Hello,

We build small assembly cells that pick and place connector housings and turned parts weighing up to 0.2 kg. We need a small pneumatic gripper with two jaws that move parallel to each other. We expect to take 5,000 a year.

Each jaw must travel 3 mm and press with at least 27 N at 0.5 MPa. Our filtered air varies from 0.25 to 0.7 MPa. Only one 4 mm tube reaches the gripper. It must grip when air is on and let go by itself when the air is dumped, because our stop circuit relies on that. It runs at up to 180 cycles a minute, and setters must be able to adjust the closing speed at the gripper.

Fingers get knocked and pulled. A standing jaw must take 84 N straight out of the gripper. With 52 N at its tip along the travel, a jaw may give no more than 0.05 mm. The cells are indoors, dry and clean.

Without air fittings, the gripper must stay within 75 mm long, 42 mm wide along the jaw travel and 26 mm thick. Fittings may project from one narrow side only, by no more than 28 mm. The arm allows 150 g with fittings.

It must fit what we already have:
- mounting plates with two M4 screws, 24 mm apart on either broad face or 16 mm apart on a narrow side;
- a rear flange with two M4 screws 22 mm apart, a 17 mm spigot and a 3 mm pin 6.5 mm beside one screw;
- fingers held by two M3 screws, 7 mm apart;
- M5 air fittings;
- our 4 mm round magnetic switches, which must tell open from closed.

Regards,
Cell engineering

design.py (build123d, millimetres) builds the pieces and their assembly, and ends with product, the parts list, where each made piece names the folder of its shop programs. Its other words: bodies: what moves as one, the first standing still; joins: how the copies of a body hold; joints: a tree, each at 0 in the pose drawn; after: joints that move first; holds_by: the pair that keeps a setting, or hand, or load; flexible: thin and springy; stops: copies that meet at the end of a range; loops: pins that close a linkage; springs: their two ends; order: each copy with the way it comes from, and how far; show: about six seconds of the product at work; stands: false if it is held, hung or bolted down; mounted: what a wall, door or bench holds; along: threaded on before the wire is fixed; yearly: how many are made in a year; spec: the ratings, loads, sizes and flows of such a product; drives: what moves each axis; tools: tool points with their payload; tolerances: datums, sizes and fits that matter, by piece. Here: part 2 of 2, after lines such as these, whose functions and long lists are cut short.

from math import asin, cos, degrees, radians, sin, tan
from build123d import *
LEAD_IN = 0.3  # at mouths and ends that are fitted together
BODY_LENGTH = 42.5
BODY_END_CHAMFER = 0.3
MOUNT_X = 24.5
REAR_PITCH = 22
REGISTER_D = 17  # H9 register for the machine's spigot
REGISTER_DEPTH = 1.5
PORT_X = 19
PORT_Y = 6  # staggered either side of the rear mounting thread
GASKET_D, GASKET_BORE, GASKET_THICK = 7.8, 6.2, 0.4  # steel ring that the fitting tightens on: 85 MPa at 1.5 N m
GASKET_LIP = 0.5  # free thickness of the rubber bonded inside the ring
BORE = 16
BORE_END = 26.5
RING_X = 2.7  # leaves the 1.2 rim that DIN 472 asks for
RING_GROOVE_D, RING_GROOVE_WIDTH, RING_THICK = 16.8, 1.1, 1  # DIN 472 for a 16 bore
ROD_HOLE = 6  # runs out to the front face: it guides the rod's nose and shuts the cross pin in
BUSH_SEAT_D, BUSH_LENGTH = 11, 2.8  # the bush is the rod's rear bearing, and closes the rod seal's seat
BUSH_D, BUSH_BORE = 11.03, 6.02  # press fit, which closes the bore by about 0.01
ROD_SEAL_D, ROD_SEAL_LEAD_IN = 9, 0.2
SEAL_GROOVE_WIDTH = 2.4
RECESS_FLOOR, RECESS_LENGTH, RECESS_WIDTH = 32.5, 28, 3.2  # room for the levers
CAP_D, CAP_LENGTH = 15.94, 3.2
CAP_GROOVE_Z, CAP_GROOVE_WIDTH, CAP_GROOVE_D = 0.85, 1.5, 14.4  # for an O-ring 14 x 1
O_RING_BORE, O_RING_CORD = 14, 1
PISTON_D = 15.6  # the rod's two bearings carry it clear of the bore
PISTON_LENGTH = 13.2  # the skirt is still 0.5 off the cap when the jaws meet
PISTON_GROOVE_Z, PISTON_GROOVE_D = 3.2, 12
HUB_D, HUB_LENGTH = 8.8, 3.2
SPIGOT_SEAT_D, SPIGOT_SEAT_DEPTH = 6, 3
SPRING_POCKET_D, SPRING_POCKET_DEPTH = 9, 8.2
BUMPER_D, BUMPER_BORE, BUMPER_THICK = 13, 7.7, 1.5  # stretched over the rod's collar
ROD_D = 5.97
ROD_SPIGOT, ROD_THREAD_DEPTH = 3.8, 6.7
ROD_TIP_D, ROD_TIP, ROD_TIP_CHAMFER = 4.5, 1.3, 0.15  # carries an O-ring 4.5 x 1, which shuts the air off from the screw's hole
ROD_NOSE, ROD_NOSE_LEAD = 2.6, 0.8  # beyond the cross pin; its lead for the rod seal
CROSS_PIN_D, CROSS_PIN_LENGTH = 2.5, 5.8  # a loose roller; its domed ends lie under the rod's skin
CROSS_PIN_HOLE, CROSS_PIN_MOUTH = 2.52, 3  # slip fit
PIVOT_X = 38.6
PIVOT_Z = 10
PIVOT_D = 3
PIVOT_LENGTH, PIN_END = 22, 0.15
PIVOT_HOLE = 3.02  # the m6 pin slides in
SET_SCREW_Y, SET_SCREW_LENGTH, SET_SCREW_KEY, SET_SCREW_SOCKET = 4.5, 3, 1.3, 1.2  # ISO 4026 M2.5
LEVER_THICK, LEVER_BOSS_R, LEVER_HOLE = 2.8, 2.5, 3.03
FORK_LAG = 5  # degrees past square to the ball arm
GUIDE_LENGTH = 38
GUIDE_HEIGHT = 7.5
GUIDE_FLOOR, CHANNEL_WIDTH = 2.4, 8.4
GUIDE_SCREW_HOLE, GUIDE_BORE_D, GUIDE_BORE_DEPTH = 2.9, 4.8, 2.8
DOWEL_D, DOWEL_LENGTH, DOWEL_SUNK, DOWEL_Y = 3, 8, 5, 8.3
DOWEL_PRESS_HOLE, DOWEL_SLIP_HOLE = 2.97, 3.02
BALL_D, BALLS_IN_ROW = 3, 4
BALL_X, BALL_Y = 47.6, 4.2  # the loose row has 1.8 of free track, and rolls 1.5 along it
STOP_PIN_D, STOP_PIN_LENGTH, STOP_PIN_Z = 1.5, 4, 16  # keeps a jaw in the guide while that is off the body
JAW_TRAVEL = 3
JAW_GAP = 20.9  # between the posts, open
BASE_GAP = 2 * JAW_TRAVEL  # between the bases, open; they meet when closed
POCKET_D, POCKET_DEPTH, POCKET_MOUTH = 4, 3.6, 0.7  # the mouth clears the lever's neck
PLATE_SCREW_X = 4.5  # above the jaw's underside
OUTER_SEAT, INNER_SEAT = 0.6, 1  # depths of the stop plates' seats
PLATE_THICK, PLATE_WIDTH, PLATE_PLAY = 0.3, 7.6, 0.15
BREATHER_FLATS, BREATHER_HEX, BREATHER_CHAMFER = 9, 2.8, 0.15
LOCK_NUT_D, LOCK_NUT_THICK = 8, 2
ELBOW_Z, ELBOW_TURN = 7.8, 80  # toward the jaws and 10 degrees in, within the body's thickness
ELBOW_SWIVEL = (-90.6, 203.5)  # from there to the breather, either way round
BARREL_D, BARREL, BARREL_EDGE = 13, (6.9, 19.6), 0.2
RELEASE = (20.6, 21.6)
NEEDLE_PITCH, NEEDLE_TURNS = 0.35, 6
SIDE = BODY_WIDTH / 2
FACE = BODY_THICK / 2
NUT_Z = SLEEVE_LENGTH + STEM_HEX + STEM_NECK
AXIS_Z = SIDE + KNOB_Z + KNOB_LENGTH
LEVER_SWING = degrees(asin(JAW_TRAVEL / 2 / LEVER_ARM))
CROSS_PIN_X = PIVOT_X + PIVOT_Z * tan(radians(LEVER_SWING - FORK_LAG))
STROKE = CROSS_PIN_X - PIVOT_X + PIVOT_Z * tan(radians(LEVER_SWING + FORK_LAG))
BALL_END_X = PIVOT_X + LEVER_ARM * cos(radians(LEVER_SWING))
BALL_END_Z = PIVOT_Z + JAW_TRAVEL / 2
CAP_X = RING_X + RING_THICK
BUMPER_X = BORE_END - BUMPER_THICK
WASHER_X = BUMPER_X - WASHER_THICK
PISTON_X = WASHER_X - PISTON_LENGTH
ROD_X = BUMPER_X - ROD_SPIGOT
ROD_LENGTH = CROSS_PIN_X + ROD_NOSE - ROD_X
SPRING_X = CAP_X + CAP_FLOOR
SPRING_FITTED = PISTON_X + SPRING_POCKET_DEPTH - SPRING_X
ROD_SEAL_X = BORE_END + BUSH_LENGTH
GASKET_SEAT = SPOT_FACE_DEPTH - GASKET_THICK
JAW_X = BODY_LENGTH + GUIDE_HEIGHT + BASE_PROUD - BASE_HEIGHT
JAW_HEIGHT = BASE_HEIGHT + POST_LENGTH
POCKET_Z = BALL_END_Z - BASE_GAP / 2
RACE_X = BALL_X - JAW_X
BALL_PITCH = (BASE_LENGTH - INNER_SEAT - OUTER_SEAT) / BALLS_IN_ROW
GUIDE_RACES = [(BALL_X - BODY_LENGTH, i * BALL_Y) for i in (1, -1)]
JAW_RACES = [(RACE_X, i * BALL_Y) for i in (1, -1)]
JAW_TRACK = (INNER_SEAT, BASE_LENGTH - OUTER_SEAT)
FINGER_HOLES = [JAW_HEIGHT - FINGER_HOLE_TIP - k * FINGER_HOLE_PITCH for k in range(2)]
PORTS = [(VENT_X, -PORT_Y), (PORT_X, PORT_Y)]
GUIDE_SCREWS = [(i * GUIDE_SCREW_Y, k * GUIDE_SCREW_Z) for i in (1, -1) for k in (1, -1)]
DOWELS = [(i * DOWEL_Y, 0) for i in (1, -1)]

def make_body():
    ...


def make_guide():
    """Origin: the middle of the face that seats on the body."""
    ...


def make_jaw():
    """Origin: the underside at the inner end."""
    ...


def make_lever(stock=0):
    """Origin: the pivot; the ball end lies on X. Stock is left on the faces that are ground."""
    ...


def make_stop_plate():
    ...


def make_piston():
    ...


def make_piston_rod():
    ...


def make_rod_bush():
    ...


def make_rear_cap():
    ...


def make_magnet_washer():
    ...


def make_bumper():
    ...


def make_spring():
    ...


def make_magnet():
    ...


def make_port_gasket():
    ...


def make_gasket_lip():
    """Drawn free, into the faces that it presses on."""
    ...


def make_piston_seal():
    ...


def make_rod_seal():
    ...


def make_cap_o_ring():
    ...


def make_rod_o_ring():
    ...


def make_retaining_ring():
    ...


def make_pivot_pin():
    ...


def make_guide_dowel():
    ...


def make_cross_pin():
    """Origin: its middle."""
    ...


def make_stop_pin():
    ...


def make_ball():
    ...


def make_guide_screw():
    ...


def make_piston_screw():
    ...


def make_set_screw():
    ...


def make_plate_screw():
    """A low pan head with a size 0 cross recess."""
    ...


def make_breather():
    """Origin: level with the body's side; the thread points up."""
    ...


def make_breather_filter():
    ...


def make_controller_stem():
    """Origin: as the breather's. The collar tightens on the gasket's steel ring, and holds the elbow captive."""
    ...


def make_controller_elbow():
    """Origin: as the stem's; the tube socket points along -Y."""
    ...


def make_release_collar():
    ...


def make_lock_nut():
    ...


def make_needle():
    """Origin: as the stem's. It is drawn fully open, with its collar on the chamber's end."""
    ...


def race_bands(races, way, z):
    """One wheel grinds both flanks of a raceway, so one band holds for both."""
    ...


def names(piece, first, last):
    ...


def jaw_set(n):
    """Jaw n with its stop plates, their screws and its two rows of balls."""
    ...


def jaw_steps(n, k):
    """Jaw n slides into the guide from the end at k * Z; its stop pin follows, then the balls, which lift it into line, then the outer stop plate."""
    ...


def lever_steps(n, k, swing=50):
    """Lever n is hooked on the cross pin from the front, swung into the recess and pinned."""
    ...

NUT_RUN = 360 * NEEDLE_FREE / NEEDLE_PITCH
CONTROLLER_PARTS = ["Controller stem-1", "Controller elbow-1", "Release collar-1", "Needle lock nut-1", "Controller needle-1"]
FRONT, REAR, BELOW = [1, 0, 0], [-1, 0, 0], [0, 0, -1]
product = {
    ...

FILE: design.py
    "bodies": {
        "frame": ["Body-1"],
        "piston": ["Piston-1", "Piston rod-1", "Piston screw-1", "Piston seal-1", "Rod O-ring-1", "Ring magnet-1", "Magnet washer-1", "Bumper-1", "Cross pin-1"],
        "upper lever": ["Lever-1"],
        "lower lever": ["Lever-2"],
        "upper jaw": jaw_set(1),
        "lower jaw": jaw_set(2),
        "needle": ["Controller needle-1"],
        "lock nut": ["Needle lock nut-1"],
        "elbow": ["Controller elbow-1", "Release collar-1"],
    },
    "joins": [["Rod bush-1", "Body-1", "press"], *[[name, "Body-1", "press"] for name in names("Guide dowel", 1, 2)],
              *[[name, "Guide-1", "press"] for name in names("Jaw stop pin", 1, 2)]],
    "joints": [
        {"name": "piston", "type": "slide", "on": "frame", "moves": "piston", "at": [BORE_END, 0, AXIS_Z], "axis": REAR, "range": [0, STROKE]},
        {"name": "upper lever", "type": "hinge", "on": "frame", "moves": "upper lever", "at": [PIVOT_X, 0, AXIS_Z + PIVOT_Z], "axis": [0, 1, 0], "range": [0, 2 * LEVER_SWING]},
        {"name": "lower lever", "type": "hinge", "on": "frame", "moves": "lower lever", "at": [PIVOT_X, 0, AXIS_Z - PIVOT_Z], "axis": [0, -1, 0], "range": [0, 2 * LEVER_SWING]},
        {"name": "upper jaw", "type": "slide", "on": "frame", "moves": "upper jaw", "at": [BALL_X, 0, AXIS_Z + BALL_END_Z], "axis": [0, 0, -1], "range": [0, JAW_TRAVEL]},
        {"name": "lower jaw", "type": "slide", "on": "frame", "moves": "lower jaw", "at": [BALL_X, 0, AXIS_Z - BALL_END_Z], "axis": [0, 0, 1], "range": [0, JAW_TRAVEL]},
        {"name": "needle", "type": "screw", "on": "frame", "moves": "needle", "at": [PORT_X, PORT_Y, AXIS_Z - SIDE - NUT_Z], "axis": [0, 0, 1], "pitch": NEEDLE_PITCH,
         "range": [0, 360 * NEEDLE_TURNS], "after": {"lock nut": NUT_RUN}, "holds_by": ["Needle lock nut-1", "Controller stem-1"]},
        {"name": "lock nut", "type": "screw", "on": "needle", "moves": "lock nut", "at": [PORT_X, PORT_Y, AXIS_Z - SIDE - NUT_Z], "axis": BELOW, "pitch": NEEDLE_PITCH,
         "range": [0, NUT_RUN]},
        {"name": "elbow", "type": "hinge", "on": "frame", "moves": "elbow", "at": [PORT_X, PORT_Y, AXIS_Z - SIDE - ELBOW_Z], "axis": [0, 0, 1], "range": list(ELBOW_SWIVEL)},
    ],
    "loops": [
        *[{"between": [f"{side} lever", "piston"], "type": "slot", "at": [CROSS_PIN_X, 0, AXIS_Z], "axis": [0, 1, 0],
           "along": [sin(radians(LEVER_SWING - FORK_LAG)), 0, -k * cos(radians(LEVER_SWING - FORK_LAG))]} for side, k in (("upper", 1), ("lower", -1))],
        *[{"between": [f"{side} jaw", f"{side} lever"], "type": "slot", "at": [BALL_END_X, 0, AXIS_Z + k * BALL_END_Z], "axis": [0, 1, 0], "along": FRONT}
          for side, k in (("upper", 1), ("lower", -1))],
    ],
    "stops": [
        {"joint": "piston", "at": 0, "between": ["Bumper-1", "Body-1"]},
        {"joint": "piston", "at": STROKE, "between": ["Jaw-1", "Jaw-2"]},
        {"joint": "lock nut", "at": 0, "between": ["Needle lock nut-1", "Controller stem-1"]},
        {"joint": "lock nut", "at": NUT_RUN, "between": ["Needle lock nut-1", "Controller needle-1"]},
        {"joint": "needle", "at": 0, "between": ["Controller needle-1", "Controller stem-1"]},
        {"joint": "needle", "at": 360 * NEEDLE_TURNS, "between": ["Controller needle-1", "Controller stem-1"]},
        *[{"joint": "elbow", "at": end, "between": ["Controller elbow-1", "Breather-1"]} for end in ELBOW_SWIVEL],
    ],
    "springs": [{"copy": "Return spring-1", "from": ["frame", [SPRING_X, 0, AXIS_Z]], "to": ["piston", [SPRING_X + SPRING_FITTED, 0, AXIS_Z]]}],
    # Supply: filtered air, boosted and regulated to 0.5 to 0.7 MPa, from the machine's 3/2 valve through a 4 mm tube, the speed controller and the front port.
    # The rod side has 173 mm2: 86 N at 0.5 MPa and 121 N at 0.7 MPa, before spring and friction. Each jaw grips with 33 N and 51 N.
    # Venting lets the spring open the jaws. There is no electric part.
    "drives": [{"joint": "piston", "by": ["Body-1", "Piston-1"], "rated": 86, "peak": 121, "speed": 110, "brake": False}],
    "tools": [{"on": "Jaw-1", "at": [JAW_X + sum(FINGER_HOLES) / 2, 0, AXIS_Z + JAW_GAP / 2], "payload_kg": 0.2}],
    "tolerances": {  # the sizes hold after anodising
        "Body": {"general": "ISO 2768-mK", "datums": [[BODY_LENGTH, 0, SIDE - 2 * BODY_END_CHAMFER], [PORT_X, 0, BORE / 2], [MOUNT_X / 2, -FACE, REAR_PITCH / 2]],
                 "features": [{"at": [PORT_X, 0, BORE / 2], "size": "H8", "ra": 0.4},
                              {"at": [PIVOT_X, ROD_HOLE / 2, 0], "size": "H8", "position": 0.02, "ra": 0.8},
                              {"at": [BORE_END + BUSH_LENGTH / 2, 0, BUSH_SEAT_D / 2], "size": "H7", "position": 0.02},
                              {"at": [ROD_SEAL_X + SEAL_GROOVE_WIDTH / 2, 0, ROD_SEAL_D / 2], "size": "H9", "ra": 0.8},
                              {"at": [REGISTER_DEPTH / 2, 0, REGISTER_D / 2], "size": "H9"},
                              {"at": [BORE_END, 0, (BORE + BUMPER_D) / 4], "place": 0.05},
                              {"at": [RING_X, 0, (BORE + RING_GROOVE_D) / 4], "place": 0.05},
                              *[{"at": [PIVOT_X, -FACE / 2, k * PIVOT_Z], "d": PIVOT_HOLE, "size": "H7", "position": 0.04} for k in (1, -1)],
                              *[{"at": [BODY_LENGTH - DOWEL_SUNK / 2, y, z], "d": DOWEL_PRESS_HOLE, "size": "H7", "position": 0.02} for y, z in DOWELS]]},
        "Guide": {"general": "ISO 2768-fH", "datums": [[0, 0, 0], *[[GUIDE_FLOOR, y + DOWEL_SLIP_HOLE / 2, z] for y, z in DOWELS]],
                  "features": [*[{"at": [GUIDE_FLOOR, y, z], "d": DOWEL_SLIP_HOLE, "size": "H7", "position": 0.02} for y, z in DOWELS], *race_bands(GUIDE_RACES, 1, 0)]},
        "Jaw": {"features": [{"at": [RACE_X, 0, POCKET_Z], "d": POCKET_D, "size": "H7"}, *race_bands(JAW_RACES, -1, POCKET_Z)]},
        "Lever": {"features": [{"at": [0, 0, 0], "d": LEVER_HOLE, "size": "H7"}]},
        "Piston": {"general": "ISO 2768-fH",
                   "features": [{"at": [PISTON_D / 2, 0, PISTON_GROOVE_Z - LEAD_IN], "size": "h9"},
                                {"at": [PISTON_GROOVE_D / 2, 0, PISTON_GROOVE_Z + SEAL_GROOVE_WIDTH / 2], "size": "h9", "ra": 0.8},
                                {"at": [SPIGOT_SEAT_D / 2, 0, PISTON_LENGTH - SPIGOT_SEAT_DEPTH / 2], "size": "H8", "position": 0.02, "ra": 0.8}]},
        "Piston rod": {"general": "ISO 2768-fH",
                       "features": [{"at": [ROD_D / 2, 0, ROD_LENGTH / 2], "size": "h6", "ra": 0.2},
                                    {"at": [ROD_D / 2, 0, (ROD_TIP + ROD_SPIGOT) / 2], "size": "h6", "position": 0.01},
                                    {"at": [ROD_TIP_D / 2, 0, ROD_TIP / 2], "size": "h9"},
                                    {"at": [RECESS_WIDTH / 2 + LEAD_IN, 0, ROD_LENGTH - ROD_NOSE], "d": CROSS_PIN_HOLE, "size": "H7"}]},
        "Rod bush": {"general": "ISO 2768-fH",
                     "features": [{"at": [BUSH_D / 2, 0, BUSH_LENGTH / 2], "size": "js6"},
                                  {"at": [BUSH_BORE / 2, 0, BUSH_LENGTH / 2], "size": "H7", "position": 0.02, "ra": 0.8}]},
        "Cross pin": {"general": "ISO 2768-fH", "features": [{"at": [CROSS_PIN_D / 2, 0, 0], "size": "h6", "ra": 0.2}]},
        "Rear cap": {"general": "ISO 2768-fH",
                     "features": [{"at": [CAP_D / 2, 0, CAP_GROOVE_Z / 2], "size": "h8"},
                                  {"at": [CAP_GROOVE_D / 2, 0, CAP_GROOVE_Z + CAP_GROOVE_WIDTH / 2], "size": "h9"}]},
    },
    "stands": False,
    "mounted": ["Body-1"],
    "order": [  # bore, seals, pivots, pockets and raceways are greased
        {"put": ["Body-1"]},
        {"put": ["Guide dowel-1", "Guide dowel-2"], "from": FRONT, "travel": 8},
        {"put": ["Rod seal-1"], "from": REAR, "travel": 34},  # heel first
        {"put": ["Rod bush-1"], "from": REAR, "travel": 32},
        {"group": "piston head", "steps": [
            {"put": ["Piston-1"]},
            {"put": ["Piston seal-1"], "from": REAR, "travel": 10},  # stretched over a cone
            {"put": ["Ring magnet-1"], "from": FRONT, "travel": 6}]},
        {"group": "piston", "steps": [
            {"put": ["Piston rod-1"]},
            {"put": ["Bumper-1"], "from": REAR, "travel": 6},
            {"put": ["Magnet washer-1"], "from": REAR, "travel": 5},
            {"put": ["Rod O-ring-1"], "from": REAR, "travel": 3},
            {"put": ["@piston head"], "from": REAR, "travel": 6},
            {"put": ["Piston screw-1"], "from": REAR, "travel": 20},
            {"put": ["Cross pin-1"], "from": [0, -1, 0], "travel": 8}]},  # it lies level, in grease, until the bush and the body shut it in
        {"put": ["@piston"], "from": REAR, "travel": 45},
        *lever_steps(1, 1),
        *lever_steps(2, -1),
        {"put": ["Return spring-1"], "from": REAR, "travel": 22},
        {"group": "cap", "steps": [{"put": ["Rear cap-1"]}, {"put": ["Cap O-ring-1"], "from": FRONT, "travel": 4}]},
        {"put": ["@cap"], "from": REAR, "travel": 9},
        {"put": ["Retaining ring-1"], "from": REAR, "travel": 5},  # squeezed with pliers while the cap is held down
        {"group": "guide", "steps": [{"put": ["Guide-1"]}, *jaw_steps(1, 1), *jaw_steps(2, -1)]},
        {"put": ["@guide"], "from": FRONT, "travel": 10},  # with the jaws out on their stop pins, the pockets' mouths find the levers
        {"put": names("Guide screw", 1, 4), "from": FRONT, "travel": 15},
        *[{"put": [f"Port gasket-{n}", f"Gasket lip-{n}"], "from": BELOW, "travel": 3} for n in (1, 2)],
        {"put": ["Breather-1", "Breather filter-1"], "from": BELOW, "travel": 6},
        {"put": CONTROLLER_PARTS, "from": BELOW, "travel": 12},  # 1 to 1.5 N m; the stem turns inside the elbow, which is held
    ],
    "show": [
        {"move": {"piston": STROKE}, "seconds": 1.2}, {"move": {"piston": STROKE}, "seconds": 0.6}, {"move": {"piston": 0}, "seconds": 1.2},
        {"move": {"piston": STROKE}, "seconds": 0.6}, {"move": {"piston": 0}, "seconds": 0.8},
        {"move": {"piston": STROKE}, "seconds": 0.6}, {"move": {"piston": 0}, "seconds": 0.8},
    ],
    "spec": {
        "grams": 133,  # 120 g for the bare gripper, and an estimated 13 g for its two fittings
        "size": [JAW_X + JAW_HEIGHT, None, AXIS_Z + GUIDE_LENGTH / 2],
        "mates": [["Body-1", "M4"], ["Body-1", "M5"], ["Jaw-1", "M3"]],
        "work": [{"drive": "piston", "by": "fluid", "out": f"{side} jaw", "travel": JAW_TRAVEL, "newtons": 27, "rated": 86} for side in ("upper", "lower")],
        "loads": [{"in": "Body-1", "bar": 7}, {"on": "Jaw-1", "newtons": 84, "way": FRONT},
                  {"on": "Jaw-1", "newtons": 52, "way": [0, 0, 1], "at": [JAW_X + JAW_HEIGHT - 1, 0, AXIS_Z + JAW_GAP / 2]}],
        "flows": [{"of": "air", "bar": 7, "bore": 1,
                   "in": [PORT_X + BARREL[1] * sin(radians(ELBOW_TURN)), PORT_Y - BARREL[1] * cos(radians(ELBOW_TURN)), AXIS_Z - SIDE - ELBOW_Z],
                   "out": [BORE_END - BUMPER_THICK / 2, 0, AXIS_Z + (BORE + BUMPER_D) / 4], "open": {"needle": 0}, "shut": {"lock nut": NUT_RUN, "needle": 360 * NEEDLE_TURNS}}],
    },
}

if __name__ == "__main__":
    centre = Pos(Z=AXIS_Z)
    halves = [centre, centre * Rot(X=180)]

    def along(x, y=0, z=0):
        """A round piece's place, with its Z toward the jaws."""
        return centre * Plane(origin=(x, y, z), x_dir=(0, 1, 0), z_dir=(1, 0, 0)).location

    jaws = [half * Pos(JAW_X, 0, BASE_GAP / 2) for half in halves]
    seats = [jaw * seat for jaw in jaws for seat in (Pos(Z=JAW_TRACK[0]) * Rot(X=180), Pos(Z=JAW_TRACK[1]))]
    first_ball = INNER_SEAT + BALL_PITCH / 2
    vent, port = [centre * Pos(x, y, -SIDE) for x, y in PORTS]
    controller = port * Rot(Z=ELBOW_TURN)
    jaw, lever, plate, ball = make_jaw(), make_lever(), make_stop_plate(), make_ball()
    plate_screw, guide_screw, set_screw = make_plate_screw(), make_guide_screw(), make_set_screw()
    pivot_pin, dowel, stop_pin = make_pivot_pin(), make_guide_dowel(), make_stop_pin()
    gasket, gasket_lip = make_port_gasket(), make_gasket_lip()

    assembly = Compound(children=[
        centre * make_body(),  # Body-1
        centre * Pos(X=BODY_LENGTH) * make_guide(),  # Guide-1
        *[along(BODY_LENGTH + GUIDE_HEIGHT - GUIDE_BORE_DEPTH, y, z) * guide_screw for y, z in GUIDE_SCREWS],  # Guide screw
        *[along(BODY_LENGTH - DOWEL_SUNK, y, z) * dowel for y, z in DOWELS],  # Guide dowel
        *[along(BODY_LENGTH, 0, k * STOP_PIN_Z) * stop_pin for k in (1, -1)],  # Jaw stop pin
        *[place * jaw for place in jaws],  # Jaw
        *[seat * plate for seat in seats],  # Stop plate
        *[seat * Pos(PLATE_SCREW_X, 0, PLATE_THICK) * plate_screw for seat in seats],  # Stop plate screw
        *[place * Pos(RACE_X, i * BALL_Y, first_ball + j * BALL_PITCH) * ball for place in jaws for i in (1, -1) for j in range(BALLS_IN_ROW)],  # Ball
        *[half * Pos(PIVOT_X, 0, PIVOT_Z) * Rot(X=90) * Rot(Z=LEVER_SWING) * lever for half in halves],  # Lever
        *[half * Pos(PIVOT_X, PIVOT_LENGTH / 2, PIVOT_Z) * Rot(X=90) * pivot_pin for half in halves],  # Pivot pin
        *[half * Pos(PIVOT_X, SET_SCREW_Y, PIVOT_Z + PIVOT_D / 2 + SET_SCREW_LENGTH) * set_screw for half in halves],  # Pivot set screw
        along(PISTON_X) * make_piston(),  # Piston-1
        along(PISTON_X + PISTON_GROOVE_Z) * make_piston_seal(),  # Piston seal-1
        along(WASHER_X - HUB_LENGTH) * make_magnet(),  # Ring magnet-1
        along(WASHER_X) * make_magnet_washer(),  # Magnet washer-1
        along(BUMPER_X) * make_bumper(),  # Bumper-1
        along(ROD_X) * make_piston_rod(),  # Piston rod-1
        along(ROD_X + ROD_TIP - O_RING_CORD / 2) * make_rod_o_ring(),  # Rod O-ring-1
        along(PISTON_X + SPRING_POCKET_DEPTH) * Rot(X=180) * make_piston_screw(),  # Piston screw-1
        centre * Pos(X=CROSS_PIN_X) * Rot(X=90) * make_cross_pin(),  # Cross pin-1
        along(ROD_SEAL_X + SEAL_GROOVE_WIDTH) * Rot(X=180) * make_rod_seal(),  # Rod seal-1
        along(BORE_END) * make_rod_bush(),  # Rod bush-1
        along(SPRING_X) * make_spring(),  # Return spring-1
        along(CAP_X) * make_rear_cap(),  # Rear cap-1
        along(CAP_X + CAP_GROOVE_Z + CAP_GROOVE_WIDTH / 2) * make_cap_o_ring(),  # Cap O-ring-1
        along(RING_X) * make_retaining_ring(),  # Retaining ring-1
        *[place * Pos(Z=GASKET_SEAT) * gasket for place in (vent, port)],  # Port gasket
        *[place * Pos(Z=GASKET_SEAT + (GASKET_THICK - GASKET_LIP) / 2) * gasket_lip for place in (vent, port)],  # Gasket lip
        vent * make_breather(),  # Breather-1
        vent * Pos(Z=-BREATHER_HEX) * make_breather_filter(),  # Breather filter-1
        controller * make_controller_stem(),  # Controller stem-1
        controller * make_controller_elbow(),  # Controller elbow-1
        controller * Pos(0, -RELEASE[0], -ELBOW_Z) * Rot(X=90) * make_release_collar(),  # Release collar-1
        controller * Pos(Z=-NUT_Z - LOCK_NUT_THICK) * make_lock_nut(),  # Needle lock nut-1
        controller * make_needle(),  # Controller needle-1
    ])
